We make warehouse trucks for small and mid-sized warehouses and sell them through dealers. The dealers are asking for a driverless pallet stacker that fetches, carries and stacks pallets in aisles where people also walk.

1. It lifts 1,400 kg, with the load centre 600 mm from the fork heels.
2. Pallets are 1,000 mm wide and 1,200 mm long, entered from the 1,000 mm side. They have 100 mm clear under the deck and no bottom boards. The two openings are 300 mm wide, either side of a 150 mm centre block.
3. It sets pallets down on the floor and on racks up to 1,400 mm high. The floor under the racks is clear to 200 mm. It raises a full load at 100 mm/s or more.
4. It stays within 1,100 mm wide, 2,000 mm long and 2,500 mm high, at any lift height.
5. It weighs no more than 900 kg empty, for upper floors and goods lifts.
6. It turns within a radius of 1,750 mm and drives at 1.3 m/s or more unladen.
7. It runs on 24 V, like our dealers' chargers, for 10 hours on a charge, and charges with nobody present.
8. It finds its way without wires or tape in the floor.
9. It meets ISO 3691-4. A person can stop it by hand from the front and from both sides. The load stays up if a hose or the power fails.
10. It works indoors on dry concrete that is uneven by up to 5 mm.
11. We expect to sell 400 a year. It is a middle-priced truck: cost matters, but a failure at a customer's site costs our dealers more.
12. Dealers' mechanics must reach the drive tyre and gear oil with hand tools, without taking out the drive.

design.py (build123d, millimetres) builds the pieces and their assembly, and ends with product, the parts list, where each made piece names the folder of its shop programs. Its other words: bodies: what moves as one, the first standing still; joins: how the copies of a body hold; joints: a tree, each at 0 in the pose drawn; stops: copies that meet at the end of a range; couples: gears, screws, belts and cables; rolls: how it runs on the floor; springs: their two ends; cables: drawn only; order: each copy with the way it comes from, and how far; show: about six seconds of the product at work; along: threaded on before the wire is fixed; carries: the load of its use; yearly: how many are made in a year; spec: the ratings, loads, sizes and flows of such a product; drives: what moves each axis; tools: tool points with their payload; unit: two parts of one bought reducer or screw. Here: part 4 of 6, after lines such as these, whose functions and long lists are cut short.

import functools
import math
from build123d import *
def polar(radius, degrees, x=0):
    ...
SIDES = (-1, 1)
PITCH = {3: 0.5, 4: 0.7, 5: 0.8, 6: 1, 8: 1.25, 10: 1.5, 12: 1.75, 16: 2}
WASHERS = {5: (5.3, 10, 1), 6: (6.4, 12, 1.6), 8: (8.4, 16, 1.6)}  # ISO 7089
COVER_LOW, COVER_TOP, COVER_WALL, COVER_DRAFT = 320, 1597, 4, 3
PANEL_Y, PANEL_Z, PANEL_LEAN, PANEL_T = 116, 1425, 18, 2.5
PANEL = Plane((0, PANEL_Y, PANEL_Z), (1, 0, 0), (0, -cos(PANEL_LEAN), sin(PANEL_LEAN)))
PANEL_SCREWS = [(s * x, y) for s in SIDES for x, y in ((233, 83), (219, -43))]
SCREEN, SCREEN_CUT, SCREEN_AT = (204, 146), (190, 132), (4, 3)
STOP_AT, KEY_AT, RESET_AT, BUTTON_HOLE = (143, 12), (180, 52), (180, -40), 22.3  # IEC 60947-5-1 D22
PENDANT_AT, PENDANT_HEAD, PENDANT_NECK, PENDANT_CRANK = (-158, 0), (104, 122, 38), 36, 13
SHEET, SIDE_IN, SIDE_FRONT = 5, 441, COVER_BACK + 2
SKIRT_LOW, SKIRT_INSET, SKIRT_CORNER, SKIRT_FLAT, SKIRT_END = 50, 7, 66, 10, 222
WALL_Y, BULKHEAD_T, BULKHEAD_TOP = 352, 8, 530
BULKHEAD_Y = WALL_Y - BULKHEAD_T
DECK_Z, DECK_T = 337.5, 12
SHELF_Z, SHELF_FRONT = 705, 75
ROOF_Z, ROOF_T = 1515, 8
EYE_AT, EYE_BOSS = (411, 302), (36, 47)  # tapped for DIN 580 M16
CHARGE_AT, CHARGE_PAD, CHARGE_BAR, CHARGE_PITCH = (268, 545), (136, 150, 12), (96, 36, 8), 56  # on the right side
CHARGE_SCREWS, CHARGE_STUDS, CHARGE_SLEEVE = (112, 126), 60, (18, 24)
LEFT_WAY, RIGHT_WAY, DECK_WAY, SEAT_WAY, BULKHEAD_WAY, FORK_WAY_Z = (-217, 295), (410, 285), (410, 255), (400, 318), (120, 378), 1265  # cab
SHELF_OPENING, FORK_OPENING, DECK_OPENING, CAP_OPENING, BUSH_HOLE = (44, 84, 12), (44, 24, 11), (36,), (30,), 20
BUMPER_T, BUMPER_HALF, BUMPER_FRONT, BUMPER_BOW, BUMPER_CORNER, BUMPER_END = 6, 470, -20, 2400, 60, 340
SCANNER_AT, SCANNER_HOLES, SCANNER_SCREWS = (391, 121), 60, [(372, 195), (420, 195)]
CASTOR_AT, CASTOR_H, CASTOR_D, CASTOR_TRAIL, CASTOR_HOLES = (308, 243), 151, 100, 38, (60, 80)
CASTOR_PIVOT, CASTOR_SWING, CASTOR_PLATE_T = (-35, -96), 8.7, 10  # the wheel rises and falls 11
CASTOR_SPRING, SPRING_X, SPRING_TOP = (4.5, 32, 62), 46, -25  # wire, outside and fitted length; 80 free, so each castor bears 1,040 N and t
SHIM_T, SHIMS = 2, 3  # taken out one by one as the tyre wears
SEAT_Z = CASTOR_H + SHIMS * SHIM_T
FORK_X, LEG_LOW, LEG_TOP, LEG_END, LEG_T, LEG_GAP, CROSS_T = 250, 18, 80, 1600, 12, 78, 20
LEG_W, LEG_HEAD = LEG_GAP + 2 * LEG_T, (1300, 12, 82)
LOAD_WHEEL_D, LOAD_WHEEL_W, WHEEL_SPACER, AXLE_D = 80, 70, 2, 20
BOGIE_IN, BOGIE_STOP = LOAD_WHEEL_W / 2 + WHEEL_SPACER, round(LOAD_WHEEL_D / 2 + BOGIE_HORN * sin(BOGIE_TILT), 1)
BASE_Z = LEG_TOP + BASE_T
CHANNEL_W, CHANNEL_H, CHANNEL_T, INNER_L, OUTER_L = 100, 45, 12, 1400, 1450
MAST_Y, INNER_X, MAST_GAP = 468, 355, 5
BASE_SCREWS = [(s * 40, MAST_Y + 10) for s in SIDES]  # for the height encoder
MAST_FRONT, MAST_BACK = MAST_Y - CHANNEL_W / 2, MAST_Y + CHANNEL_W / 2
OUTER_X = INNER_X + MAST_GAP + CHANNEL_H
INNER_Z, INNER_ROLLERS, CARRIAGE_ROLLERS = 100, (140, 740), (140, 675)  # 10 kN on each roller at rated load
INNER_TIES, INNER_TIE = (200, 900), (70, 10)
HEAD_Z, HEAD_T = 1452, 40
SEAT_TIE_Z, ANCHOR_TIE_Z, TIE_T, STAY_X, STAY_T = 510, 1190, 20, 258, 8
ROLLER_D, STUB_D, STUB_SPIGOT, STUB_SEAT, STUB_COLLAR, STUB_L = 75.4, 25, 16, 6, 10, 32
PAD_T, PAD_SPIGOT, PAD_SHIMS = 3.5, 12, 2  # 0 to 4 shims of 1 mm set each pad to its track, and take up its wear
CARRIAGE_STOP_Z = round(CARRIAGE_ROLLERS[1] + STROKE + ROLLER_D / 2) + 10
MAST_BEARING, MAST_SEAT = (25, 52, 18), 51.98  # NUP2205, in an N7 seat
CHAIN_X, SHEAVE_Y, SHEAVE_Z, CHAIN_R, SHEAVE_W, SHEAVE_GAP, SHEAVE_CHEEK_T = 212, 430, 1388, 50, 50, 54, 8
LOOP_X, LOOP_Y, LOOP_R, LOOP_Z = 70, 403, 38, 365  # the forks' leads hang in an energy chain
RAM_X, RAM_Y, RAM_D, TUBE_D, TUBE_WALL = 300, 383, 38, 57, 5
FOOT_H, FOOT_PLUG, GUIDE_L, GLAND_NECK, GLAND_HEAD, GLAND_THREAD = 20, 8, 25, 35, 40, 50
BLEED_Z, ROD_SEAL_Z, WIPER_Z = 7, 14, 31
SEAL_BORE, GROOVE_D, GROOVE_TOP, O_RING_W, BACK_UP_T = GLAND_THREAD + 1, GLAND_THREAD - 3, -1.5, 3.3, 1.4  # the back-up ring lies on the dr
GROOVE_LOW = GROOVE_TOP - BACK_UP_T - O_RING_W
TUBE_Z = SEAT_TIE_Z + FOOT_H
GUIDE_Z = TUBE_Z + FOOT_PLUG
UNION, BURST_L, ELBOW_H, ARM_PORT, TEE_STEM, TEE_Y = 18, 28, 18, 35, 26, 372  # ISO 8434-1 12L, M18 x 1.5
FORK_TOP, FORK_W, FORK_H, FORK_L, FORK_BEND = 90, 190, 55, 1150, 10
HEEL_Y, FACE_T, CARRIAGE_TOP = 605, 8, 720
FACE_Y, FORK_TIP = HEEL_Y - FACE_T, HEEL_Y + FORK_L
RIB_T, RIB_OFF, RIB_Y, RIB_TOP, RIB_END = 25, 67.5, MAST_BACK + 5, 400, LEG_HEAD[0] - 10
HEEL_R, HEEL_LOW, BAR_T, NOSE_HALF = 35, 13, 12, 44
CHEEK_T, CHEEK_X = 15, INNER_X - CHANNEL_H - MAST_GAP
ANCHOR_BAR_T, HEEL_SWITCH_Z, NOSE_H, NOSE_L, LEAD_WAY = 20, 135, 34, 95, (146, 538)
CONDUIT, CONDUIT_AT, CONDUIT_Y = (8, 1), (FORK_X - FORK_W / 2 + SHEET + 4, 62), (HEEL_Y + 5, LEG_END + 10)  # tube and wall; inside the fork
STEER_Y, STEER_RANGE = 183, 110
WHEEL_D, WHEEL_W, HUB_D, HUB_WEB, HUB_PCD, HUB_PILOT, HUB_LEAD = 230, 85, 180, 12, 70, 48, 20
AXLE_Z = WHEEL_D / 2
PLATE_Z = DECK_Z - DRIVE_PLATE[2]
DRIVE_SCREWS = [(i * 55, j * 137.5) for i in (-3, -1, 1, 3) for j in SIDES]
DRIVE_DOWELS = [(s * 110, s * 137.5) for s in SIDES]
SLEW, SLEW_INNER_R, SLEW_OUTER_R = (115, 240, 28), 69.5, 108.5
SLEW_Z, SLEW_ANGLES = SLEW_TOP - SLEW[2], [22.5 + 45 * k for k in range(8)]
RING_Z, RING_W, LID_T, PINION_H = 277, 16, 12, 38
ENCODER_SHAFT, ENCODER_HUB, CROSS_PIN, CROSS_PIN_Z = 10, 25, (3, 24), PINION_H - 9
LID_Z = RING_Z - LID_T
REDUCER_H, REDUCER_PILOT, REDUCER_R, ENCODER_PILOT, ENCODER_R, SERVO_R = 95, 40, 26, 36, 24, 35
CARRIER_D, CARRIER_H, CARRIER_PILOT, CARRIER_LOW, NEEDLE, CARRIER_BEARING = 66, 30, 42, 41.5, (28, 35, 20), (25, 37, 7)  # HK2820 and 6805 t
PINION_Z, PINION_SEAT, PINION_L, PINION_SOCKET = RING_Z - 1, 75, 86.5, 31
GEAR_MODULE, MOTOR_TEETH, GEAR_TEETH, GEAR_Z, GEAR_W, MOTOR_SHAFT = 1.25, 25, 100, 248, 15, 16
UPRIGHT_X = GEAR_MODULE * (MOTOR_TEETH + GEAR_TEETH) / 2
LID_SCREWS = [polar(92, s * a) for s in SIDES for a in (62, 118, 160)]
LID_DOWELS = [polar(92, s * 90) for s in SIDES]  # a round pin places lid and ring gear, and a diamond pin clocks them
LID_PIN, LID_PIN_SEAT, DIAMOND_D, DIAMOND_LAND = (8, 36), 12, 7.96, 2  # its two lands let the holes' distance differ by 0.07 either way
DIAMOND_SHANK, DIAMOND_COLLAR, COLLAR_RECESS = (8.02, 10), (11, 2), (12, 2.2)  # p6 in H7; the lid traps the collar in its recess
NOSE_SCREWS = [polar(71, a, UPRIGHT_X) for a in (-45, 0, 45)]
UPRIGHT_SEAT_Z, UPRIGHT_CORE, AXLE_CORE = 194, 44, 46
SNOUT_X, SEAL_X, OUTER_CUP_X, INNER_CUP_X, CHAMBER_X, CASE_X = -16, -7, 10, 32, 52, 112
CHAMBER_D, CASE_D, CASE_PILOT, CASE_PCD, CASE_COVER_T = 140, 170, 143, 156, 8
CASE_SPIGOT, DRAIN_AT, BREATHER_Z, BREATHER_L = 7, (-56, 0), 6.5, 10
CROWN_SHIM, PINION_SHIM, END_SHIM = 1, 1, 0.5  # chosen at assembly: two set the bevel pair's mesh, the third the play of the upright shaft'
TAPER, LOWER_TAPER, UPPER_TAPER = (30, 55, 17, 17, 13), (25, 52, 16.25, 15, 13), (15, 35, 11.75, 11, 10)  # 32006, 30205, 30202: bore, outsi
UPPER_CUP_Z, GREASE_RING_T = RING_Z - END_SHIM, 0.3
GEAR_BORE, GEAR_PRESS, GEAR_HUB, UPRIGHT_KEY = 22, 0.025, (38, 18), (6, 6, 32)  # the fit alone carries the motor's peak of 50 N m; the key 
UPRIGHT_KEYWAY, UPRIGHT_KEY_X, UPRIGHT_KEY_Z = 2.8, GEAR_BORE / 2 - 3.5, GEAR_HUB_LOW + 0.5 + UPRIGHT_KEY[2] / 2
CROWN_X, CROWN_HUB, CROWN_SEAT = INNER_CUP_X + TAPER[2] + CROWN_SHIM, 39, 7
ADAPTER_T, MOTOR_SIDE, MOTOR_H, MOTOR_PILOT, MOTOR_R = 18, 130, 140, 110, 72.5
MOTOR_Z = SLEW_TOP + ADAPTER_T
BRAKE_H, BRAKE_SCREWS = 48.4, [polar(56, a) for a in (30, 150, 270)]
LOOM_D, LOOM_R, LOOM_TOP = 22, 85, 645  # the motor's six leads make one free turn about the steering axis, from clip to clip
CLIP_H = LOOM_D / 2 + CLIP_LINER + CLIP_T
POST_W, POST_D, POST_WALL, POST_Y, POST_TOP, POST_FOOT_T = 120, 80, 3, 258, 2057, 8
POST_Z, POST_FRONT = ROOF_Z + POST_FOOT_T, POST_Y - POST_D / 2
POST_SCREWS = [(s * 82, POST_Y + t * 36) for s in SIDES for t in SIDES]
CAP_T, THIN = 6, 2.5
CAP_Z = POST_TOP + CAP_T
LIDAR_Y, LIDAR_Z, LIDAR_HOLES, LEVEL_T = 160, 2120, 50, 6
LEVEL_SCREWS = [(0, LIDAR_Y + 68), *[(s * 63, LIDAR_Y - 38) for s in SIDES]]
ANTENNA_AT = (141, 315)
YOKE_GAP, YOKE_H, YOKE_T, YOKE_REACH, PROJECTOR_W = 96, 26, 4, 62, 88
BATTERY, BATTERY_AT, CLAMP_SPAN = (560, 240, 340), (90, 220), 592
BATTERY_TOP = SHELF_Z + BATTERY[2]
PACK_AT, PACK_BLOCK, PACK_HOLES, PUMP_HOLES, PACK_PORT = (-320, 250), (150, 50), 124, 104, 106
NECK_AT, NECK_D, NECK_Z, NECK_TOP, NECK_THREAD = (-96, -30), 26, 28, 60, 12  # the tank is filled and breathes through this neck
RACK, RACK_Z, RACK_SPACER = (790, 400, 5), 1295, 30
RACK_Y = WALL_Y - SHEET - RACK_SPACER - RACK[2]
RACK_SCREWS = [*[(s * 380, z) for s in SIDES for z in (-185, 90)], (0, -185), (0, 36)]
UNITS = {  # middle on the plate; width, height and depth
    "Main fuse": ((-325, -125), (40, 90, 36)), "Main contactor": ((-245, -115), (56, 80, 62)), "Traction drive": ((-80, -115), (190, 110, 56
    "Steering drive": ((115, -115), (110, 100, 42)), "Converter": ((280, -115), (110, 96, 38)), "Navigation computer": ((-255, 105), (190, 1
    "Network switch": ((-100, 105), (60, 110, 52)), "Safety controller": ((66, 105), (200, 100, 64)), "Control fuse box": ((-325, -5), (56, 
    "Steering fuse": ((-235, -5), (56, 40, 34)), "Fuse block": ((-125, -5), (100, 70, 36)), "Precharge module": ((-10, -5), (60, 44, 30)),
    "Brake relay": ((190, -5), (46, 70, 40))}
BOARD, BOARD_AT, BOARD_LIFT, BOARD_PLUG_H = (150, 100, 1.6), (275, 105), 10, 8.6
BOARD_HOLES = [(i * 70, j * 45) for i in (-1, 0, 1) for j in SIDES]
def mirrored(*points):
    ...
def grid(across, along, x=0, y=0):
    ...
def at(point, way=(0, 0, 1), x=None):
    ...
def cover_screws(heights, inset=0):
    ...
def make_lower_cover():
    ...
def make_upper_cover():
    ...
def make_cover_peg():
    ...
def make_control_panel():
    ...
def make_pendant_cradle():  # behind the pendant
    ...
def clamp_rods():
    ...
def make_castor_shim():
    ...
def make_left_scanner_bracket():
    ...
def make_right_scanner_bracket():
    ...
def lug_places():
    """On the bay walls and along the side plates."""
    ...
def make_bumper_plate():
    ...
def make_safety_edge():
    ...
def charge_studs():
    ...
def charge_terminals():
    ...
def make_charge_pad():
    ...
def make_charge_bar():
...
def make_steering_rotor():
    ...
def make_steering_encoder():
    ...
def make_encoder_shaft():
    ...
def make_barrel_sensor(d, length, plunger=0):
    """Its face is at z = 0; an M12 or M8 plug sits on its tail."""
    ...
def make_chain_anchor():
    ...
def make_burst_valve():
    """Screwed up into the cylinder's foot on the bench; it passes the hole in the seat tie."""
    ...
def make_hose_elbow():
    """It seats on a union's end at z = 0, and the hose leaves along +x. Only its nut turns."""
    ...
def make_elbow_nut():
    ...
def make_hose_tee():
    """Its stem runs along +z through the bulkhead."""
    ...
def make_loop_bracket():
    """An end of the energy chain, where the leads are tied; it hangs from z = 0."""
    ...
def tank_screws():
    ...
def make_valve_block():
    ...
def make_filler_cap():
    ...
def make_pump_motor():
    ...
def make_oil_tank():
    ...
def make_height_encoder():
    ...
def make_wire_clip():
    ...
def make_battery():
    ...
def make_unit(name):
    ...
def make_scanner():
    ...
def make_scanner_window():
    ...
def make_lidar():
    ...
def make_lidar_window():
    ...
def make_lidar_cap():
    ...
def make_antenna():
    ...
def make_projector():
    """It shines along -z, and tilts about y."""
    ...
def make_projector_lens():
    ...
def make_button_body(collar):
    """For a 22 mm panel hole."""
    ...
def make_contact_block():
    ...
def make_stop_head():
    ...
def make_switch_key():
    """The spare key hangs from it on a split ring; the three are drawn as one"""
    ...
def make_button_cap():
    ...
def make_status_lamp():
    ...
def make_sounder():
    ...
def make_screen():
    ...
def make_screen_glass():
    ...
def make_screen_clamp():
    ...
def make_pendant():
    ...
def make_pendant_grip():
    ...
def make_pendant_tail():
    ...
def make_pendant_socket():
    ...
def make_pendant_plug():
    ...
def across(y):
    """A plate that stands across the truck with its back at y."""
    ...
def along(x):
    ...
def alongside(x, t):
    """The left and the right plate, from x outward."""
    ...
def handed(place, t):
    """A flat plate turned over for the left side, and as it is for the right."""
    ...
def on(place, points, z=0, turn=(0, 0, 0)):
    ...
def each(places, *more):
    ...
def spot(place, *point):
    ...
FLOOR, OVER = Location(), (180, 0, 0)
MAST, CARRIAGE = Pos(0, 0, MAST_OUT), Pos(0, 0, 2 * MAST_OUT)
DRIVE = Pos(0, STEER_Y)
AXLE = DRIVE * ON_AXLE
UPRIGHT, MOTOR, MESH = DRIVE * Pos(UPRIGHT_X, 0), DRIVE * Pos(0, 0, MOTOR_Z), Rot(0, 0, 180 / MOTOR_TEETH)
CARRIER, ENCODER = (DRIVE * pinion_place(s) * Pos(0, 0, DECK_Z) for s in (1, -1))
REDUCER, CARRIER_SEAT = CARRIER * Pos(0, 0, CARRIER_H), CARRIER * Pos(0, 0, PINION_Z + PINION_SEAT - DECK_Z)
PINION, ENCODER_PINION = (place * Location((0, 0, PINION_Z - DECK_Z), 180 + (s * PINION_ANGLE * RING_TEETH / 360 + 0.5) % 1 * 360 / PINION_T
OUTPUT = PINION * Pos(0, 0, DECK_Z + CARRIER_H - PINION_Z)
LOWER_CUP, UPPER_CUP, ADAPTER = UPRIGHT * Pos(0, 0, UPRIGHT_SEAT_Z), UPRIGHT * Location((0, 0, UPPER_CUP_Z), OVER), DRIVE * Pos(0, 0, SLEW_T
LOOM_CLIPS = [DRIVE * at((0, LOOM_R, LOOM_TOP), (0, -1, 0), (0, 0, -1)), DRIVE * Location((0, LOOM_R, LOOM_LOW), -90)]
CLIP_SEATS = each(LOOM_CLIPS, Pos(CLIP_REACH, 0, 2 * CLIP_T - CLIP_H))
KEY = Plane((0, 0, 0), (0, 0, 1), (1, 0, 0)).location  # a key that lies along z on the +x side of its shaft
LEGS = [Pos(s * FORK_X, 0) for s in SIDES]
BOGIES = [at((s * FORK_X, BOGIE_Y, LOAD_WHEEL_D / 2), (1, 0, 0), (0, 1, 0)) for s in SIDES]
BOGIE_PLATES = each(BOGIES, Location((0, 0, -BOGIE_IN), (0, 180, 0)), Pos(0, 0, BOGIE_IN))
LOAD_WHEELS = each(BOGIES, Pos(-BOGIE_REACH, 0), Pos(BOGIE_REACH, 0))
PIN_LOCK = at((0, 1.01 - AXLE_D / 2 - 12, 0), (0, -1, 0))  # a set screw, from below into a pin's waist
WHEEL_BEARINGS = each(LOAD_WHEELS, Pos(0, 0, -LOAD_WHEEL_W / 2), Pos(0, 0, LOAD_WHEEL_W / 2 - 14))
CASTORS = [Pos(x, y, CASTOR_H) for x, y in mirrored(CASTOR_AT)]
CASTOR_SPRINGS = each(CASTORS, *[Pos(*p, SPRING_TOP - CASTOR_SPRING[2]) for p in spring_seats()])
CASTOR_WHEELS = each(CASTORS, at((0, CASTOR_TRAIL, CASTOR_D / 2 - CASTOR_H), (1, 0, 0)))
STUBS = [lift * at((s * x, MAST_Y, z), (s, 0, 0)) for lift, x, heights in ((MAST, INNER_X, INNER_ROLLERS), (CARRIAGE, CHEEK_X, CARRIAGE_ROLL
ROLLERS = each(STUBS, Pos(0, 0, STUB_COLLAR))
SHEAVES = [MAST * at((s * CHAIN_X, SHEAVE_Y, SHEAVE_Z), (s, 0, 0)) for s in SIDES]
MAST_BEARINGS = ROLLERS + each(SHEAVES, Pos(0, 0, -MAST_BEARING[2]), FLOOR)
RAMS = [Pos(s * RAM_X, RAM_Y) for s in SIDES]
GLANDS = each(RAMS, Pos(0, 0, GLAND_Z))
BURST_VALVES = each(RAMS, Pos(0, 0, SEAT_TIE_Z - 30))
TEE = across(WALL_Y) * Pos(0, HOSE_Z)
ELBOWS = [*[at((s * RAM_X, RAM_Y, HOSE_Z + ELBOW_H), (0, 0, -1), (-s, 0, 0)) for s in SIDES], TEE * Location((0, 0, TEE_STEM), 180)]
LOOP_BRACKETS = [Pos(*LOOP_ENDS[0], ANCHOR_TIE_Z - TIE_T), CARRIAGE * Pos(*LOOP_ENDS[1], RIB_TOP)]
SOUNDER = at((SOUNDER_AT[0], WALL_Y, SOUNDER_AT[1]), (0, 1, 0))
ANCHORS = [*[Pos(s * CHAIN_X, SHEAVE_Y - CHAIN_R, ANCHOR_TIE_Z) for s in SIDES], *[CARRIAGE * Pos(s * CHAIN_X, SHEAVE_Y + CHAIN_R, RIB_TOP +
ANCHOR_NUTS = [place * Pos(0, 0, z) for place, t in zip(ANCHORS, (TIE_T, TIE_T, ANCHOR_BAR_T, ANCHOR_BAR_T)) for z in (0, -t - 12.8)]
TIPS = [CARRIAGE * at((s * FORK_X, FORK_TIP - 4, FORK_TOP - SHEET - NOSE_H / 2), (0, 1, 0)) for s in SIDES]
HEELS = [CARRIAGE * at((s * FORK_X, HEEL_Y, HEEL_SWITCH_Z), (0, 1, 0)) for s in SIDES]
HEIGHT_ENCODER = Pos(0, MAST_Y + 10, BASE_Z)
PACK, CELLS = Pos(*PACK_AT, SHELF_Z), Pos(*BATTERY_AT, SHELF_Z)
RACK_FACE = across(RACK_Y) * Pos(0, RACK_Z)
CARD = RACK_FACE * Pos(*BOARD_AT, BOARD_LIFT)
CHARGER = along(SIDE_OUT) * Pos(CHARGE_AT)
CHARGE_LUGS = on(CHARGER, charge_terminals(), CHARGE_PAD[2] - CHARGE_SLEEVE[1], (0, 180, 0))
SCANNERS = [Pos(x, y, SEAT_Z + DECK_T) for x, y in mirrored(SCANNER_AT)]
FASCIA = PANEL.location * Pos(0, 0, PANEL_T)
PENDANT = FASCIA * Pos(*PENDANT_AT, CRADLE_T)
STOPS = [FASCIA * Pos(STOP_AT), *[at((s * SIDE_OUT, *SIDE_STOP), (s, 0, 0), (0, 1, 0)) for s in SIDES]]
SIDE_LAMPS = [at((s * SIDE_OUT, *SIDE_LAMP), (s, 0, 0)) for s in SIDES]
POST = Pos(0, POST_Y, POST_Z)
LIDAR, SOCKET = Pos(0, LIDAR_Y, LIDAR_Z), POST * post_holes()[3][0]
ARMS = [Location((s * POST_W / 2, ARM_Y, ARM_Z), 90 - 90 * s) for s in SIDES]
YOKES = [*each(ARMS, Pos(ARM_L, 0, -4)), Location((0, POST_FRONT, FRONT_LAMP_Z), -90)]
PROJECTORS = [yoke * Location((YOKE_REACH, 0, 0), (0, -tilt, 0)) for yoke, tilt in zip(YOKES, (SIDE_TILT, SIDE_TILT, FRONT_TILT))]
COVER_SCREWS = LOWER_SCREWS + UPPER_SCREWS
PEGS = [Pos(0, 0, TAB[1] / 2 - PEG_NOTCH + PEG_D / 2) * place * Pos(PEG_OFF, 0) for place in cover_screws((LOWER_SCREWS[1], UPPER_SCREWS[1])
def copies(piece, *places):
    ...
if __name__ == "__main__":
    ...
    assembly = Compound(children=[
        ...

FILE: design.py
        *copies(make_leg_nose(), each(LEGS, across(LEG_END - 5))),  # Leg nose
        Pos(0, 0, LEG_TOP) * make_base_plate(),  # Base plate-1
        *copies(make_foot_rib(), *[handed(across(y), CROSS_T) for y in (MAST_FRONT + CROSS_T, MAST_BACK - 4)]),  # Foot rib
        across(MAST_BACK - 4) * make_cross_rib(),  # Cross rib-1
        *copies(make_leg_filler(), each(LEGS, across(MAST_BACK - 4))),  # Leg filler
        *copies(make_outer_channel(), [Location((s * OUTER_X, MAST_Y, BASE_Z), 90 * s) for s in SIDES]),  # Outer channel
        Pos(0, 0, SEAT_TIE_Z - TIE_T) * make_seat_tie(),  # Seat tie-1
        Pos(0, 0, ANCHOR_TIE_Z - TIE_T) * make_anchor_tie(),  # Anchor tie-1
        *copies(make_anchor_stay(), alongside(STAY_X, STAY_T)),  # Anchor stay
        *copies(make_edge_trim(SHELF_OPENING, SHEET), on(FLOOR, [LEFT_WAY, RIGHT_WAY], SHELF_Z - SHEET)),  # Shelf trim
        *copies(make_edge_trim(FORK_OPENING, SHEET), [across(y) * Pos(LOOP_X, FORK_WAY_Z) for y in (WALL_Y, RACK_Y + RACK[2])]),  # Wall trim
        *copies(make_edge_trim(DECK_OPENING, DECK_T), on(FLOOR, mirrored(DECK_WAY), DECK_Z)),  # Deck trim
        *copies(make_cable_bush(), across(BULKHEAD_Y) * Pos(BULKHEAD_WAY), Pos(-SEAT_WAY[0], SEAT_WAY[1], SEAT_Z + DECK_T),
                *[on(CARRIAGE, mirrored(LEAD_WAY), z) for z in (INNER_Z + BAR_T, RIB_TOP + ANCHOR_BAR_T)]),  # Cable bush

        *copies(make_load_wheel(), LOAD_WHEELS),  # Load wheel
        *copies(make_outer_ring(20, 47, 14), WHEEL_BEARINGS),  # Wheel bearing outer ring
        *copies(make_inner_ring(20, 47, 14), WHEEL_BEARINGS),  # Wheel bearing inner ring
        *copies(make_ring(AXLE_D + 0.06, 28, WHEEL_SPACER), each(LOAD_WHEELS, Location((0, 0, -LOAD_WHEEL_W / 2), OVER), Pos(0, 0, LOAD_WHEEL_W / 2))),  # Wheel spacer
        *copies(make_load_axle(), LOAD_WHEELS),  # Load axle
        *copies(make_bogie_plate(), BOGIE_PLATES),  # Bogie plate
        *copies(make_flanged_bush(), each(BOGIE_PLATES, Pos(0, 0, LEG_T))),  # Bogie bush
        *copies(make_bogie_pin(), BOGIES),  # Bogie pin
        *copies(standard("ISO4026 M6x12"), *[each(pins, *[Pos(0, 0, s * (x + LEG_T / 2)) * PIN_LOCK for s in SIDES]) for pins, x in ((LOAD_WHEELS, BOGIE_IN), (BOGIES, LEG_W / 2))]),  # Axle set screw
        *copies(make_castor_shim(), each(CASTORS, *[Pos(0, 0, k * SHIM_T) for k in range(SHIMS)])),  # Castor shim
        *copies(make_castor_plate(), CASTORS),  # Castor plate
        *copies(make_castor_fork(), CASTORS),  # Castor fork

        *copies(make_castor_arm(), CASTORS),  # Castor arm
        *copies(make_ring(CASTOR_SPRING[1] - 2 * CASTOR_SPRING[0], *CASTOR_SPRING[1:]), CASTOR_SPRINGS),  # Castor spring
        *copies(make_castor_wheel(), CASTOR_WHEELS),  # Castor wheel
        *copies(standard("ISO4762 M8x30"), *[on(c, grid(*CASTOR_HOLES), SHIMS * SHIM_T + DECK_T) for c in CASTORS]),  # Castor screw

        DRIVE * make_gear_housing(),  # Gear housing-1
        *copies(make_taper_cup(*TAPER), AXLE * Location((0, 0, OUTER_CUP_X), OVER), AXLE * Pos(0, 0, INNER_CUP_X)),  # Taper bearing cup
        *copies(make_taper_cone(*TAPER), AXLE * Location((0, 0, OUTER_CUP_X), OVER), AXLE * Pos(0, 0, INNER_CUP_X)),  # Taper bearing cone
        AXLE * Pos(0, 0, SNOUT_X + 0.5) * make_lip_seal(40, 62, 7, 0.3),  # Wheel seal-1
        AXLE * make_wheel_shaft(),  # Wheel shaft-1
        AXLE * Pos(0, 0, CROWN_X - CROWN_SHIM) * make_ring(TAPER[0] + 0.07, 42, CROWN_SHIM),  # Crown shim-1
        AXLE * Pos(0, 0, OUTER_CUP_X) * make_cone_spacer(),  # Cone spacer-1
        AXLE * Location((0, 0, UPRIGHT_X), OVER) * make_crown_wheel(),  # Crown wheel-1
        AXLE * Pos(0, 0, CROWN_X + CROWN_HUB) * make_ring(20.2, 36, 2),  # Shaft washer-1
        AXLE * Pos(0, 0, CROWN_X + CROWN_HUB + 2) * make_shaft_nut(),  # Shaft nut-1
        AXLE * make_wheel_hub(),  # Wheel hub-1
        AXLE * make_tyre(),  # Tyre-1
        *copies(make_ring(10.7, 16.6, 2), on(AXLE, ring_of(HUB_PCD, 6), -WHEEL_W / 2, OVER)),  # Hub lock washer
        *copies(standard("ISO4762 M10x25"), on(AXLE, ring_of(HUB_PCD, 6), -WHEEL_W / 2 - 2, OVER)),  # Hub screw
        AXLE * Pos(0, 0, CASE_X) * make_housing_cover(),  # Housing cover-1
        AXLE * Pos(0, 0, CASE_X - CASE_SPIGOT / 2) * make_o_ring(138, 2.5),  # Housing O-ring-1
        *copies(standard("ISO4762 M6x20"), on(AXLE, ring_of(CASE_PCD, 6, 30), CASE_X + CASE_COVER_T)),  # Housing cover screw
        AXLE * Pos(*DRAIN_AT, CASE_X + CASE_COVER_T) * make_oil_plug(),  # Oil plug-1
        DRIVE * FILLER * Pos(0, 0, -0.2) * standard("ISO4026 M10x8"),  # Level plug-1
        ADAPTER * BREATHER * make_breather(),  # Breather-1
        UPRIGHT * Pos(0, 0, AXLE_Z) * make_bevel_pinion(),  # Bevel pinion-1
        UPRIGHT * Pos(0, 0, UPRIGHT_SEAT_Z - PINION_SHIM) * make_ring(42, 51.8, PINION_SHIM),  # Pinion shim-1
        UPRIGHT * Pos(0, 0, UPPER_CUP_Z) * make_ring(25, 34.8, END_SHIM),  # End shim-1
        LOWER_CUP * make_taper_cup(*LOWER_TAPER),  # Lower bearing outer ring-1
        LOWER_CUP * make_taper_cone(*LOWER_TAPER),  # Lower bearing inner ring-1
        LOWER_CUP * Pos(0, 0, LOWER_TAPER[2]) * make_gear_spacer(),  # Gear spacer-1
        UPRIGHT * Pos(0, 0, GEAR_Z) * make_first_gear(),  # First gear-1
        UPRIGHT * Pos(UPRIGHT_KEY_X, 0, UPRIGHT_KEY_Z) * KEY * make_key(*UPRIGHT_KEY),  # Upright key-1
        *copies(make_key(5, 5, 14), DRIVE * MESH * Pos(MOTOR_SHAFT / 2 - 3, 0, GEAR_Z + 7.5) * KEY, REDUCER * Pos(4, 0, REDUCER_H - 19) * KEY),  # Gear key
        UPPER_CUP * make_taper_cup(*UPPER_TAPER),  # Upper bearing outer ring-1
        UPPER_CUP * make_taper_cone(*UPPER_TAPER),  # Upper bearing inner ring-1
        UPPER_CUP * make_grease_ring(*UPPER_TAPER),  # Grease ring-1
        DRIVE * Pos(0, 0, LID_Z) * make_housing_lid(),  # Housing lid-1
        DRIVE * Pos(*LID_DOWELS[0], LID_Z - LID_PIN_SEAT) * standard("ISO2338 8x36"),  # Lid dowel-1
        DRIVE * Pos(*LID_DOWELS[1], LID_Z - COLLAR_RECESS[1] - DIAMOND_SHANK[1]) * make_diamond_pin(),  # Diamond pin-1
        *copies(standard("ISO4762 M6x25"), on(DRIVE, NOSE_SCREWS, RING_Z)),  # Lid screw
        DRIVE * Pos(0, 0, RING_Z) * make_ring_gear(),  # Ring gear-1
        *copies(standard("ISO4762 M8x35"), on(DRIVE, LID_SCREWS, RING_Z + RING_W - 8.5)),  # Ring gear screw
        DRIVE * Pos(0, 0, SLEW_Z) * make_slewing_outer_ring(),  # Slewing outer ring-1
        DRIVE * Pos(0, 0, SLEW_Z) * make_slewing_inner_ring(),  # Slewing inner ring-1
        DRIVE * Pos(0, 0, PLATE_Z) * make_drive_plate(),  # Drive plate-1
        *copies(standard("ISO2338 10x26"), on(DRIVE, DRIVE_DOWELS, PLATE_Z)),  # Drive dowel
        *copies(standard("ISO4762 M8x30"), on(DRIVE, [polar(SLEW_OUTER_R, a) for a in SLEW_ANGLES], SLEW_Z + 8.6, OVER)),  # Outer ring screw
        ADAPTER * make_motor_adapter(),  # Motor adapter-1
        *copies(standard("ISO4762 M8x50"), on(DRIVE, [polar(SLEW_INNER_R, a) for a in SLEW_ANGLES], MOTOR_Z - 8.5)),  # Inner ring screw
        MOTOR * make_traction_motor(),  # Traction motor-1
        MOTOR * MESH * make_traction_rotor(),  # Traction rotor-1
        *copies(standard("ISO4762 M8x25"), on(MOTOR, ring_of(2 * MOTOR_R, 4, 45), 12)),  # Motor screw
        DRIVE * MESH * Pos(0, 0, GEAR_Z - 0.5) * make_motor_pinion(),  # Motor pinion-1
        DRIVE * Pos(0, 0, GEAR_Z - 1.55) * make_circlip(MOTOR_SHAFT - 0.8, 1, 2.2),  # Motor circlip-1
        MOTOR * MESH * Pos(6, 0, MOTOR_H + 11) * KEY * make_key(6, 6, 20),  # Brake key-1
        MOTOR * MESH * Pos(0, 0, MOTOR_H) * make_brake_disc(),  # Brake disc-1
        MOTOR * Pos(0, 0, MOTOR_H) * make_brake(),  # Brake-1
        MOTOR * Pos(*BRAKE_SCREWS[2], MOTOR_H + BRAKE_H) * standard("ISO4762 M6x60"),  # Brake screw-1
        MOTOR * Pos(0, 0, MOTOR_H + BRAKE_H) * make_loom_bracket(),  # Loom bracket-1
        *copies(standard("ISO4762 M6x65"), on(MOTOR, BRAKE_SCREWS[:2], MOTOR_H + BRAKE_H + SHEET)),  # Long brake screw
        across(STEER_Y + LOOM_R + CLIP_H + SHEET) * make_loom_hanger(),  # Loom hanger-1
        *copies(make_loom_clip(), LOOM_CLIPS),  # Loom clip
        *copies(make_clip_liner(), LOOM_CLIPS),  # Clip liner
        *copies(standard("ISO7089 M6"), CLIP_SEATS),  # Clip washer
        *copies(standard("ISO4762 M6x8"), each(CLIP_SEATS, Pos(0, 0, WASHERS[6][2]))),  # Clip screw
        CARRIER * make_pinion_carrier(),  # Pinion carrier-1
        CARRIER * Pos(0, 0, 0.5 - CARRIER_LOW) * make_ring(NEEDLE[0] + 0.03, NEEDLE[1] + 0.04, NEEDLE[2]),  # Needle bearing-1
        CARRIER_SEAT * make_outer_ring(*CARRIER_BEARING),  # Carrier bearing outer ring-1
        CARRIER_SEAT * make_inner_ring(*CARRIER_BEARING),  # Carrier bearing inner ring-1
        REDUCER * make_reducer(),  # Steering reducer-1
        OUTPUT * make_reducer_output(),  # Reducer output-1
        REDUCER * make_reducer_input(),  # Reducer input-1
        *copies(standard("ISO4762 M5x55"), on(DRIVE, reducer_screws(), PLATE_Z, OVER)),  # Reducer screw
        REDUCER * Pos(0, 0, REDUCER_H) * make_steering_motor(),  # Steering motor-1
        REDUCER * Pos(0, 0, REDUCER_H) * make_steering_rotor(),  # Steering rotor-1
        *copies(standard("ISO4762 M4x20"), on(REDUCER, ring_of(2 * SERVO_R, 4, 45), REDUCER_H + 7)),  # Steering motor screw
        PINION * make_steering_pinion(),  # Steering pinion-1
        OUTPUT * Pos(4, 0, -20) * KEY * make_key(5, 5, 25),  # Pinion key-1
        CARRIER_SEAT * Pos(0, 0, CARRIER_BEARING[2] + 0.05) * make_circlip(23.9, 1.2, 3),  # Pinion circlip-1
        ENCODER * make_steering_encoder(),  # Steering encoder-1
        ENCODER_PINION * Pos(0, 0, DECK_Z - PINION_Z) * make_encoder_shaft(),  # Encoder shaft-1
        *copies(standard("ISO4762 M4x20"), on(DRIVE, encoder_screws(), PLATE_Z, OVER)),  # Encoder screw
        ENCODER_PINION * make_encoder_pinion(),  # Encoder pinion-1
        ENCODER_PINION * at((0, 0, CROSS_PIN_Z), (1, 0, 0)) * make_spring_pin(*CROSS_PIN),  # Encoder pin-1
        *copies(make_stop_post(), on(DRIVE, stop_posts(), PLATE_Z)),  # Stop post
        DRIVE * Location((*NOSE_SCREWS[1], RING_Z + 7.5), OVER) * make_barrel_sensor(8, 64),  # Zero switch-1
        DRIVE * Pos(*NOSE_SCREWS[1], DECK_Z) * make_lock_nut(8, 13, 4),  # Zero switch nut-1
        *copies(standard("ISO4762 M12x25"), on(DRIVE, DRIVE_SCREWS, DECK_Z + DECK_T)),  # Drive screw

        *copies(make_inner_channel(), [MAST * Location((s * INNER_X, MAST_Y, INNER_Z), 90 * s) for s in SIDES]),  # Inner channel
        *copies(make_inner_tie(), on(MAST * across(MAST_FRONT + 1 + INNER_TIE[1]), [(0, z) for z in INNER_TIES])),  # Inner tie
        MAST * Pos(0, 0, HEAD_Z) * make_mast_head(),  # Mast head-1
        *copies(make_carriage_stop(), [MAST * Location((s * (INNER_X - CHANNEL_T), MAST_Y, CARRIAGE_STOP_Z), 90 - 90 * s) for s in SIDES]),  # Carriage stop
        *copies(make_sheave_cheek(), [MAST * along(s * CHAIN_X + x) * Pos(SHEAVE_Y, SHEAVE_Z) for s in SIDES for x in (-SHEAVE_GAP / 2 - SHEAVE_CHEEK_T, SHEAVE_GAP / 2)]),  # Sheave cheek
        *copies(make_roller_stub(), STUBS),  # Roller stub
        *copies(make_ring(PAD_SPIGOT + 0.1, 18, 1), each(STUBS, *[Pos(0, 0, STUB_L + k) for k in range(PAD_SHIMS)])),  # Pad shim
        *copies(make_thrust_pad(), each(STUBS, Pos(0, 0, STUB_L + PAD_SHIMS))),  # Thrust pad
        *copies(make_mast_roller(), ROLLERS),  # Mast roller
        *copies(make_sheave(), SHEAVES),  # Sheave
        *copies(make_outer_ring(*MAST_BEARING, roller_row), MAST_BEARINGS),  # Mast bearing outer ring
        *copies(make_inner_ring(*MAST_BEARING, roller_row), MAST_BEARINGS),  # Mast bearing inner ring
        *copies(make_circlip(55, 2, -4.7), each(ROLLERS + SHEAVES, Pos(0, 0, MAST_BEARING[2] + 0.05))),  # Bore circlip
        *copies(make_circlip(23.9, 1.2, 3), each(ROLLERS, Pos(0, 0, MAST_BEARING[2] + 0.05)), each(SHEAVES, Pos(0, 0, SHEAVE_GAP / 2 + SHEAVE_CHEEK_T + 0.25))),  # Shaft circlip
        *copies(make_sheave_pin(), each(SHEAVES, Pos(0, 0, -SHEAVE_GAP / 2 - SHEAVE_CHEEK_T))),  # Sheave pin
        *copies(make_sheave_spacer(), each(SHEAVES, Location((0, 0, -MAST_BEARING[2]), OVER), Pos(0, 0, MAST_BEARING[2]))),  # Sheave spacer
        *copies(make_cylinder_foot(), each(RAMS, Pos(0, 0, SEAT_TIE_Z))),  # Cylinder foot
        *copies(make_circlip(28.6, 1.5, 3.5), each(RAMS, Pos(0, 0, SEAT_TIE_Z - TIE_T - 1.75))),  # Foot circlip
        *copies(make_cylinder_tube(), each(RAMS, Pos(0, 0, TUBE_Z))),  # Cylinder tube
        *copies(make_gland(), GLANDS),  # Gland
        *copies(make_ring(RAM_D, RAM_D + 4.04, 30), each(GLANDS, Pos(0, 0, -GLAND_NECK))),  # Gland bush
        *copies(make_lip_seal(RAM_D, RAM_D + 10, 7, 0.4), each(GLANDS, Location((0, 0, ROD_SEAL_Z + 8), OVER))),  # Rod seal
        *copies(make_lip_seal(RAM_D, RAM_D + 8, 5, 0.3), each(GLANDS, Pos(0, 0, WIPER_Z))),  # Wiper
        *copies(standard("ISO4026 M8x8"), each(GLANDS, BLEED * Pos(0, 0, -0.3))),  # Bleed plug
        *copies(make_o_ring(46.5, 2.5), each(GLANDS, Pos(0, 0, GROOVE_LOW + O_RING_W / 2))),  # Gland O-ring
        *copies(make_back_up_ring(), each(GLANDS, Pos(0, 0, GROOVE_TOP - BACK_UP_T))),  # Back-up ring
        *copies(make_ram(), each(RAMS, MAST * Pos(0, 0, GUIDE_Z + GUIDE_L))),  # Ram
        *copies(make_ram_guide(), each(RAMS, MAST * Pos(0, 0, GUIDE_Z))),  # Ram guide
        *copies(make_ring(10.5, 30, 2.5), each(RAMS, MAST * Pos(0, 0, HEAD_Z + HEAD_T))),  # Ram washer
        *copies(standard("ISO4762 M10x20"), each(RAMS, MAST * Pos(0, 0, HEAD_Z + HEAD_T + 2.5))),  # Ram screw
        *copies(make_burst_valve(), BURST_VALVES),  # Burst valve
        TEE * make_hose_tee(),  # Hose tee-1
        TEE * Pos(0, 0, BULKHEAD_T) * make_lock_nut(UNION, 24, 6),  # Tee nut-1
        *copies(make_hose_elbow(), ELBOWS),  # Hose elbow
        *copies(make_elbow_nut(), ELBOWS),  # Elbow nut
        *copies(make_chain_anchor(), ANCHORS),  # Chain anchor
        *copies(standard("ISO4032 M14x1.5"), ANCHOR_NUTS),  # Anchor nut
        *copies(make_loop_bracket(), LOOP_BRACKETS),  # Loop bracket
        *copies(standard("ISO4762 M5x16"), *[on(place, loop_screws((0, 0)), -4, OVER) for place in LOOP_BRACKETS]),  # Loop screw
        HEIGHT_ENCODER * make_height_encoder(),  # Height encoder-1
        *copies(standard("ISO4762 M5x16"), on(FLOOR, BASE_SCREWS, BASE_Z + 4)),  # Height encoder screw

        CARRIAGE * across(HEEL_Y) * make_carriage_plate(),  # Carriage plate-1
        *copies(make_carriage_cheek(), each([CARRIAGE], *alongside(CHEEK_X - CHEEK_T, CHEEK_T))),  # Carriage cheek
        CARRIAGE * Pos(0, 0, RIB_TOP) * make_anchor_bar(),  # Anchor bar-1
        CARRIAGE * Pos(0, 0, CARRIAGE_TOP - BAR_T - 8) * make_carriage_top_bar(),  # Carriage top bar-1
        CARRIAGE * Pos(0, 0, INNER_Z) * make_carriage_foot_bar(),  # Carriage foot bar-1
        *copies(make_fork(), on(CARRIAGE, mirrored((FORK_X, 0)))),  # Fork
        *copies(make_fork_rib(), [CARRIAGE * along(x - RIB_T / 2) for x in rib_places()]),  # Fork rib
        *copies(make_fork_nose(), on(CARRIAGE, mirrored((FORK_X, FORK_TIP - 4)), FORK_TOP - SHEET - NOSE_H)),  # Fork nose
        *copies(make_lead_conduit(), [CARRIAGE * at((x, CONDUIT_Y[0], z), (0, 1, 0)) for x, z in mirrored(CONDUIT_AT)]),  # Lead conduit
        *copies(make_barrel_sensor(18, 45), TIPS),  # Tip photocell
        *copies(make_barrel_sensor(18, 45, 6), HEELS),  # Heel switch
        *copies(make_lock_nut(18, 24, 4), each(TIPS, Pos(0, 0, -SHEET - 4)), each(HEELS, Pos(0, 0, -FACE_T - 4))),  # Sensor nut
        CARRIAGE * Pos(0, SHEAVE_Y + CHAIN_R + 2, RIB_TOP) * make_wire_clip(),  # Wire clip-1

        PACK * make_valve_block(),  # Valve block-1
        PACK * Pos(0, 0, PACK_BLOCK[1]) * make_pump_motor(),  # Pump motor-1
        *copies(standard("ISO4762 M6x20"), on(PACK, grid(PUMP_HOLES, PUMP_HOLES), PACK_BLOCK[1] + 10)),  # Pump screw
        PACK * make_oil_tank(),  # Oil tank-1
        PACK * Pos(*NECK_AT, NECK_TOP) * make_filler_cap(),  # Filler cap-1
        *copies(standard("ISO7380 M5x12"), each([PACK], *tank_screws())),  # Tank screw
        *copies(standard("ISO4762 M8x20"), on(PACK, grid(PACK_HOLES, PACK_HOLES), -SHEET, OVER)),  # Pack screw
        CELLS * make_battery(),  # Battery-1
        Pos(*BATTERY_AT, BATTERY_TOP) * make_battery_clamp(),  # Battery clamp-1
        *copies(standard("ROD M8x375"), on(FLOOR, clamp_rods(), BATTERY_TOP + 15)),  # Clamp rod
        *copies(standard("ISO4032 M8"), *[on(FLOOR, clamp_rods(), z) for z in (SHELF_Z - SHEET - 6.8, SHELF_Z)]),  # Clamp nut
        *copies(standard("ISO7040 M8"), on(FLOOR, clamp_rods(), BATTERY_TOP + THIN)),  # Clamp lock nut
        CHARGER * make_charge_pad(),  # Charge pad-1
        *copies(make_charge_bar(), on(CHARGER, charge_terminals(), CHARGE_PAD[2])),  # Charge bar
        *copies(standard("ISO10642 M6x30"), on(CHARGER, charge_studs(), CHARGE_PAD[2] + CHARGE_BAR[2] - 0.03)),  # Charge stud
        *copies(standard("ISO7089 M6"), on(CHARGER, charge_studs(), 0, OVER)),  # Charge washer
        *copies(standard("ISO7040 M6"), on(CHARGER, charge_studs(), -WASHERS[6][2], OVER)),  # Charge nut
        *copies(standard("ISO10642 M8x50"), on(CHARGER, charge_terminals(), CHARGE_PAD[2] + CHARGE_BAR[2] - 0.03)),  # Terminal screw
        *copies(make_charge_sleeve(), on(CHARGER, charge_terminals(), CHARGE_PAD[2] - CHARGE_SLEEVE[1])),  # Charge sleeve
        *copies(make_cable_lug(), CHARGE_LUGS),  # Charge lug
        *copies(standard("ISO7089 M8"), each(CHARGE_LUGS, Pos(0, 0, 2))),  # Terminal washer
        *copies(make_ring(8.1, 14.8, 2), each(CHARGE_LUGS, Pos(0, 0, 2 + WASHERS[8][2]))),  # Terminal spring washer
        *copies(standard("ISO4032 M8"), each(CHARGE_LUGS, Pos(0, 0, 4 + WASHERS[8][2]))),  # Terminal nut
        *copies(standard("ISO7089 M5"), on(CHARGER, grid(*CHARGE_SCREWS), CHARGE_PAD[2])),  # Charge pad washer
        *copies(standard("ISO7380 M5x20"), on(CHARGER, grid(*CHARGE_SCREWS), CHARGE_PAD[2] + WASHERS[5][2])),  # Charge pad screw
        *copies(make_standoff(5, 8, RACK_SPACER, 6), on(across(WALL_Y - SHEET) * Pos(0, RACK_Z), RACK_SCREWS)),  # Plate spacer
        RACK_FACE * Pos(0, 0, -RACK[2]) * make_electrical_plate(),  # Electrical plate-1
        *copies(standard("ISO4762 M5x12"), on(RACK_FACE, RACK_SCREWS)),  # Plate screw
        RACK_FACE * Pos(UNITS["Main fuse"][0]) * make_unit("Main fuse"),  # Main fuse-1
        RACK_FACE * Pos(UNITS["Main contactor"][0]) * make_unit("Main contactor"),  # Main contactor-1
        RACK_FACE * Pos(UNITS["Traction drive"][0]) * make_unit("Traction drive"),  # Traction drive-1
        RACK_FACE * Pos(UNITS["Steering drive"][0]) * make_unit("Steering drive"),  # Steering drive-1
        RACK_FACE * Pos(UNITS["Converter"][0]) * make_unit("Converter"),  # Converter-1
        RACK_FACE * Pos(UNITS["Navigation computer"][0]) * make_unit("Navigation computer"),  # Navigation computer-1
        RACK_FACE * Pos(UNITS["Network switch"][0]) * make_unit("Network switch"),  # Network switch-1
        RACK_FACE * Pos(UNITS["Safety controller"][0]) * make_unit("Safety controller"),  # Safety controller-1
        RACK_FACE * Pos(UNITS["Control fuse box"][0]) * make_unit("Control fuse box"),  # Control fuse box-1
        RACK_FACE * Pos(UNITS["Steering fuse"][0]) * make_unit("Steering fuse"),  # Steering fuse-1
        RACK_FACE * Pos(UNITS["Fuse block"][0]) * make_unit("Fuse block"),  # Fuse block-1
        RACK_FACE * Pos(UNITS["Precharge module"][0]) * make_unit("Precharge module"),  # Precharge module-1
        RACK_FACE * Pos(UNITS["Brake relay"][0]) * make_unit("Brake relay"),  # Brake relay-1
        *copies(standard("ISO4762 M4x10"), *[on(RACK_FACE, unit_screws(name), 3) for name in UNITS]),  # Unit screw
        *copies(make_standoff(3, 5.5, BOARD_LIFT, 6), on(CARD, BOARD_HOLES, -BOARD_LIFT)),  # Board standoff
        CARD * make_io_board(),  # IO board-1
        *copies(standard("ISO4762 M3x8"), on(CARD, BOARD_HOLES, BOARD[2])),  # Board screw

        Pos(0, 0, SEAT_Z + DECK_T) * make_left_scanner_bracket(),  # Left scanner bracket-1
        Pos(0, 0, SEAT_Z + DECK_T) * make_right_scanner_bracket(),  # Right scanner bracket-1
        *copies(standard("ISO4762 M5x20"), on(FLOOR, mirrored(*SCANNER_SCREWS), SEAT_Z, OVER)),  # Bracket screw
        *copies(make_scanner(), SCANNERS),  # Safety scanner
        *copies(make_scanner_window(), SCANNERS),  # Scanner window
        *copies(standard("ISO7380 M5x12"), *[on(s, grid(SCANNER_HOLES, SCANNER_HOLES), SHEET) for s in SCANNERS]),  # Scanner screw
        Pos(0, 0, SKIRT_LOW - BUMPER_T) * make_bumper_plate(),  # Bumper plate-1
        Pos(0, 0, SKIRT_LOW - BUMPER_T) * make_safety_edge(),  # Safety edge-1
        *copies(standard("ISO7380 M8x16"), each(lug_places(), Location((0, 0, -BUMPER_T), OVER))),  # Bumper screw
        *copies(make_eye_bolt(), on(FLOOR, mirrored(EYE_AT), ROOF_Z + EYE_BOSS[1])),  # Eye bolt

        *copies(make_status_lamp(), SIDE_LAMPS),  # Status lamp
        *copies(make_lock_nut(22, 27, 6), each(SIDE_LAMPS, Pos(0, 0, -SHEET - 6))),  # Lamp nut
        SOUNDER * make_sounder(),  # Sounder-1
        SOUNDER * Pos(0, 0, -SHEET - 6) * make_lock_nut(22, 27, 6),  # Sounder nut-1
        *copies(make_button_body(48), STOPS),  # Stop button
        *copies(make_stop_head(), STOPS),  # Stop button head
        *copies(make_contact_block(), STOPS[0] * Pos(0, 0, -PANEL_T), each(STOPS[1:], Pos(0, 0, -SHEET))),  # Stop contacts

        POST * make_post(),  # Post-1
        Pos(0, 0, ROOF_Z) * make_post_foot(),  # Post foot-1
        Pos(0, 0, POST_TOP) * make_post_cap(),  # Post cap-1
        Pos(0, POST_Y, POST_TOP) * make_edge_trim(CAP_OPENING, CAP_T),  # Cap trim-1
        Pos(0, 0, CAP_Z) * make_lidar_guard(),  # Lidar guard-1
        *copies(make_lamp_arm(), ARMS),  # Lamp arm
        *copies(make_lamp_yoke(), YOKES),  # Lamp yoke
        *copies(standard("ISO4762 M8x16"), on(FLOOR, POST_SCREWS, POST_Z)),  # Post screw
        *copies(make_grommet(), [POST * place for place, _ in post_holes()[:3]]),  # Grommet
        *copies(make_projector(), PROJECTORS),  # Line projector
        *copies(make_projector_lens(), PROJECTORS),  # Projector lens
        *copies(standard("ISO4762 M6x16"), each(PROJECTORS, *[at((0, s * (YOKE_GAP / 2 + YOKE_T), 0), (0, s, 0)) for s in SIDES])),  # Projector screw
        *copies(standard("ROD M6x70"), on(FLOOR, LEVEL_SCREWS, POST_TOP + 70)),  # Levelling stud
        *copies(standard("ISO4032 M6"), *[on(FLOOR, LEVEL_SCREWS, z) for z in (CAP_Z, LIDAR_Z - LEVEL_T - 5.2, LIDAR_Z)]),  # Levelling nut
        Pos(0, 0, LIDAR_Z - LEVEL_T) * make_levelling_plate(),  # Levelling plate-1
        LIDAR * make_lidar(),  # Lidar-1
        LIDAR * make_lidar_window(),  # Lidar window-1
        LIDAR * make_lidar_cap(),  # Lidar cap-1
        *copies(standard("ISO4762 M5x12"), on(LIDAR, grid(LIDAR_HOLES, LIDAR_HOLES), -LEVEL_T, OVER)),  # Lidar screw
        *copies(make_antenna(), on(FLOOR, mirrored(ANTENNA_AT), CAP_Z)),  # Antenna
        *copies(make_lock_nut(12, 17, 4), on(FLOOR, mirrored(ANTENNA_AT), POST_TOP - 4)),  # Antenna nut
        SOCKET * make_pendant_socket(),  # Pendant socket-1
        SOCKET * Pos(0, 0, -POST_WALL - 4) * make_lock_nut(16, 19, 4),  # Socket nut-1
        SOCKET * make_pendant_plug(),  # Pendant plug-1

        make_lower_cover(),  # Lower cover-1
        make_upper_cover(),  # Upper cover-1
        *copies(make_cover_peg(), PEGS),  # Cover peg
        *copies(standard("ISO7089 M6"), cover_screws(COVER_SCREWS)),  # Cover washer
        *copies(standard("ISO7380 M6x12"), cover_screws(COVER_SCREWS, -WASHERS[6][2])),  # Cover screw
        PANEL.location * make_control_panel(),  # Control panel-1
        *copies(standard("ISO7380 M5x16"), on(FASCIA, PANEL_SCREWS)),  # Panel screw
        *copies(standard("ISO7089 M5"), on(PANEL.location, PANEL_SCREWS, -COVER_WALL, OVER)),  # Panel washer
        *copies(standard("ISO7040 M5"), on(PANEL.location, PANEL_SCREWS, -COVER_WALL - 1, OVER)),  # Panel nut
        FASCIA * Pos(SCREEN_AT) * make_screen(),  # Touchscreen-1
        FASCIA * Pos(SCREEN_AT) * make_screen_glass(),  # Screen glass-1
        FASCIA * Pos(SCREEN_AT) * make_screen_clamp(),  # Screen clamp-1
        FASCIA * Pos(KEY_AT) * make_button_body(30),  # Key switch-1
        FASCIA * Pos(KEY_AT) * make_switch_key(),  # Switch key-1
        PANEL.location * Pos(KEY_AT) * make_contact_block(),  # Key contacts-1
        FASCIA * Pos(RESET_AT) * make_button_body(30),  # Reset button-1
        FASCIA * Pos(RESET_AT) * make_button_cap(),  # Reset button cap-1
        PANEL.location * Pos(RESET_AT) * make_contact_block(),  # Reset contacts-1
        FASCIA * Pos(PENDANT_AT) * make_pendant_cradle(),  # Pendant cradle-1
        PENDANT * make_pendant(),  # Pendant-1
        PENDANT * make_pendant_grip(),  # Pendant grip-1
        PENDANT * make_pendant_tail(),  # Pendant tail-1
    ])


# ---------------------------------------------------------------- the product

BLACK, RED = "#1c1d21 paint", "#d9251c plastic"
S355, S235, C45, CRMO, CASE_STEEL = "structural steel S355", "mild steel S235", "steel C45", "alloy steel 42CrMo4", "case-hardening steel 16MnCr5"


def made(material, finish, *names):
    return {name: {"folder": name.lower().replace(" ", "_"), "material": material, "finish": finish} for name in names}


def unit(label, material, **parts):
    """The pieces of one bought unit, each as (finish, grams, its threads...)."""
    return {name.replace("_", " "): {"bought": label, "material": material, "finish": finish, "grams": grams, **({"threads": threads} if threads else {})} for name, (finish, grams, *threads) in parts.items()}


def thread(male, d, z0, z1, xy=(0, 0), pitch=None):
    return {"male": male, "d": d, "pitch": pitch or PITCH[d], "from": [*xy, z0], "to": [*xy, z1]}


def tapped(d, points, z0, z1):
    return [thread(False, d, z0, z1, p) for p in points]


def side_thread(d, place, z0, z1, pitch=None):
    return {**thread(False, d, z0, z1, pitch=pitch), "from": list(spot(place, 0, 0, z0)), "to": list(spot(place, 0, 0, z1))}


def lock_nut(name, d, pitch, high, grams):
    return unit(f"lock nut M{d} x {pitch}", "steel", **{name: ("zinc steel", grams, thread(False, d, 0, high, pitch=pitch))})


STANDARD = {
    "ISO4026 M6x12": ["Axle set screw"], "ISO4762 M6x8": ["Clip screw"], "ISO4762 M6x65": ["Long brake screw"], "ISO4762 M3x8": ["Board screw"], "ISO4762 M4x10": ["Unit screw"],
    "ISO4762 M4x20": ["Encoder screw", "Steering motor screw"], "ISO4762 M5x12": ["Lidar screw", "Plate screw"], "ISO4762 M5x20": ["Bracket screw"], "ISO4762 M5x16": ["Height encoder screw", "Loop screw"], "ISO4762 M5x55": ["Reducer screw"],
    "ISO4762 M6x16": ["Projector screw"], "ISO4762 M6x20": ["Housing cover screw", "Pump screw"], "ISO4762 M6x25": ["Lid screw"], "ISO4762 M6x60": ["Brake screw"], "ISO4762 M8x16": ["Post screw"],
    "ISO4762 M8x20": ["Pack screw"], "ISO4762 M8x25": ["Motor screw"], "ISO4762 M8x30": ["Outer ring screw", "Castor screw"], "ISO4762 M8x35": ["Ring gear screw"], "ISO4762 M8x50": ["Inner ring screw"],
    "ISO4762 M10x20": ["Ram screw"], "ISO4762 M10x25": ["Hub screw"], "ISO4762 M12x25": ["Drive screw"], "ISO7380 M5x12": ["Scanner screw", "Tank screw"], "ISO7380 M5x16": ["Panel screw"],
    "ISO7380 M6x12": ["Cover screw"], "ISO7380 M5x20": ["Charge pad screw"], "ISO7380 M8x16": ["Bumper screw", "Skirt screw"], "ISO10642 M6x30": ["Charge stud"], "ISO10642 M8x50": ["Terminal screw"],
    "ISO2338 8x36": ["Lid dowel"], "ISO2338 10x26": ["Drive dowel"], "ROD M8x375": ["Clamp rod"], "ROD M6x70": ["Levelling stud"],
    "ISO7040 M5": ["Panel nut"], "ISO7040 M6": ["Charge nut"], "ISO7040 M8": ["Clamp lock nut"], "ISO4032 M6": ["Levelling nut"], "ISO4032 M8": ["Clamp nut", "Terminal nut"], "ISO4032 M14x1.5": ["Anchor nut"],
    "ISO7089 M5": ["Panel washer", "Charge pad washer"], "ISO7089 M6": ["Cover washer", "Charge washer", "Clip washer"], "ISO7089 M8": ["Terminal washer"], "ORING 138x2.5": ["Housing O-ring"], "ORING 46.5x2.5": ["Gland O-ring"],
    "BEARING 6204": ["Wheel bearing outer ring", "Wheel bearing inner ring"], "BEARING 6805": ["Carrier bearing outer ring", "Carrier bearing inner ring"]}
M22 = thread(True, 22, -16, 0, pitch=1.5)
CONTACTS = ("grey plastic", 32, thread(False, 22, 0, -16, pitch=1.5))  # the contact block, with its ring nut
PIECES = {
    **made(S355, BLACK, "Bulkhead", "Deck", "Roof", "Castor seat", "Bumper lug", "Leg bar", "Leg top", "Leg cheek", "Leg nose", "Bogie plate", "Base plate", "Foot rib", "Cross rib", "Leg filler", "Outer channel", "Seat tie",
           "Anchor tie", "Anchor stay", "Eye boss", "Inner channel", "Inner tie", "Mast head", "Carriage stop", "Sheave cheek", "Carriage plate", "Carriage cheek", "Anchor bar", "Carriage top bar", "Carriage foot bar",
           "Fork", "Fork rib", "Fork nose", "Cylinder tube", "Cylinder foot", "Drive plate", "Housing lid"),
    **made(S235, BLACK, "Back panel", "Left side", "Right side", "Skirt", "Skirt apron", "Skirt ledge", "Bay wall", "Shelf", "Brow", "Cover tab", "Left scanner bracket", "Right scanner bracket", "Bumper plate",
           "Battery clamp", "Post", "Post foot", "Post cap", "Lidar guard", "Lamp arm", "Lamp yoke", "Control panel", "Pendant cradle", "Loom hanger", "Lead conduit"),
    **made(S235, "zinc steel", "Castor shim", "Sheave spacer", "Loom bracket"),
    **made(S355, "steel", "Roller stub", "Gear spacer"),
    **made(C45, "blackened steel", "Load axle", "Bogie pin", "Sheave pin", "Sheave", "Mast roller", "Motor adapter", "Pinion carrier", "Housing cover", "Encoder pinion"),
    **made(CRMO, "blackened steel", "Stop post"),
    **made(C45, "chrome", "Ram"),
    **made(CRMO, "steel", "Ring gear", "Wheel shaft"),
    **made(CASE_STEEL, "steel", "Steering pinion", "Motor pinion", "First gear"),
    **made("ductile iron", BLACK, "Gear housing", "Wheel hub"),
    **made(C45, "steel", "Gland", "Cone spacer"),
    **made("phosphor bronze", "bronze", "Ram guide"),
    **made("acetal (POM)", "white plastic", "Thrust pad"),
    **made("acetal (POM)", "black plastic", "Charge pad"),
    **made("copper", "copper", "Charge bar", "Charge sleeve"),
    **made("aluminium 5052-H32", "aluminium", "Electrical plate", "Levelling plate"),
    **made("ABS", RED, "Lower cover", "Upper cover", "Cover peg"),
    **made("FR4", "green", "IO board"),
    **{name: {"bought": label} for label, names in STANDARD.items() for name in names},
    **unit("polyurethane load roller 80 x 70 on an iron core, for two 6204, 600 kg", "polyurethane on cast iron", Load_wheel=("#b9b4a6 plastic", 1150)),
    **unit("press-on polyurethane tyre 230 x 85 on a steel band, 1200 kg", "polyurethane on steel", Tyre=("#d9731e plastic", 3100)),
    **unit("spring-loaded swivel castor 100 x 40, polyurethane, 300 kg, with two compression springs 4.5 x 32 x 80 of 29 N/mm", "steel", Castor_fork=("zinc steel", 1150), Castor_arm=("zinc steel", 450),
           Castor_plate=("zinc steel", 820, *tapped(8, grid(*CASTOR_HOLES), 0, -CASTOR_PLATE_T)), Castor_spring=("blue paint", 97), Castor_wheel=("grey plastic", 620)),
    **unit("flanged composite bush 20 x 23 x 11.5, flange 30", "mild steel strip with sintered bronze and PTFE lining", Bogie_bush=("tin-plated steel", 12)),
    **unit("drawn cup needle bearing HK2820, 28 x 35 x 20", "bearing steel 100Cr6", Needle_bearing=("ground steel", 37)),
    **unit("shim ring 20 x 28 x 2, steel, DIN 988", "steel", Wheel_spacer=("steel", 4.7)),
    **unit("shim ring 12 x 18 x 1, steel, DIN 988", "steel", Pad_shim=("steel", 1.1)),
    **unit("shim ring 30 x 42 x 1, steel, DIN 988", "steel", Crown_shim=("steel", 5.3)),
    **unit("shim ring 42 x 52 x 1, steel, DIN 988", "steel", Pinion_shim=("steel", 5.7)),
    **unit("shim ring 25 x 35 x 0.5, steel, DIN 988", "steel", End_shim=("steel", 1.8)),
    **unit("spring lock washer M8, DIN 127 B, 8.1 x 14.8 x 2", "spring steel", Terminal_spring_washer=("zinc steel", 1.6)),
    **unit("bare ring terminal 25 mm2, M8", "copper, tinned", Charge_lug=("tin", 6.6)),
    **unit("taper roller bearing 32006, 30 x 55 x 17", "bearing steel 100Cr6", Taper_bearing_cup=("ground steel", 56), Taper_bearing_cone=("ground steel", 114)),
    **unit("taper roller bearing 30205, static 33.5 kN", "bearing steel 100Cr6", Lower_bearing_outer_ring=("ground steel", 50), Lower_bearing_inner_ring=("ground steel", 100)),
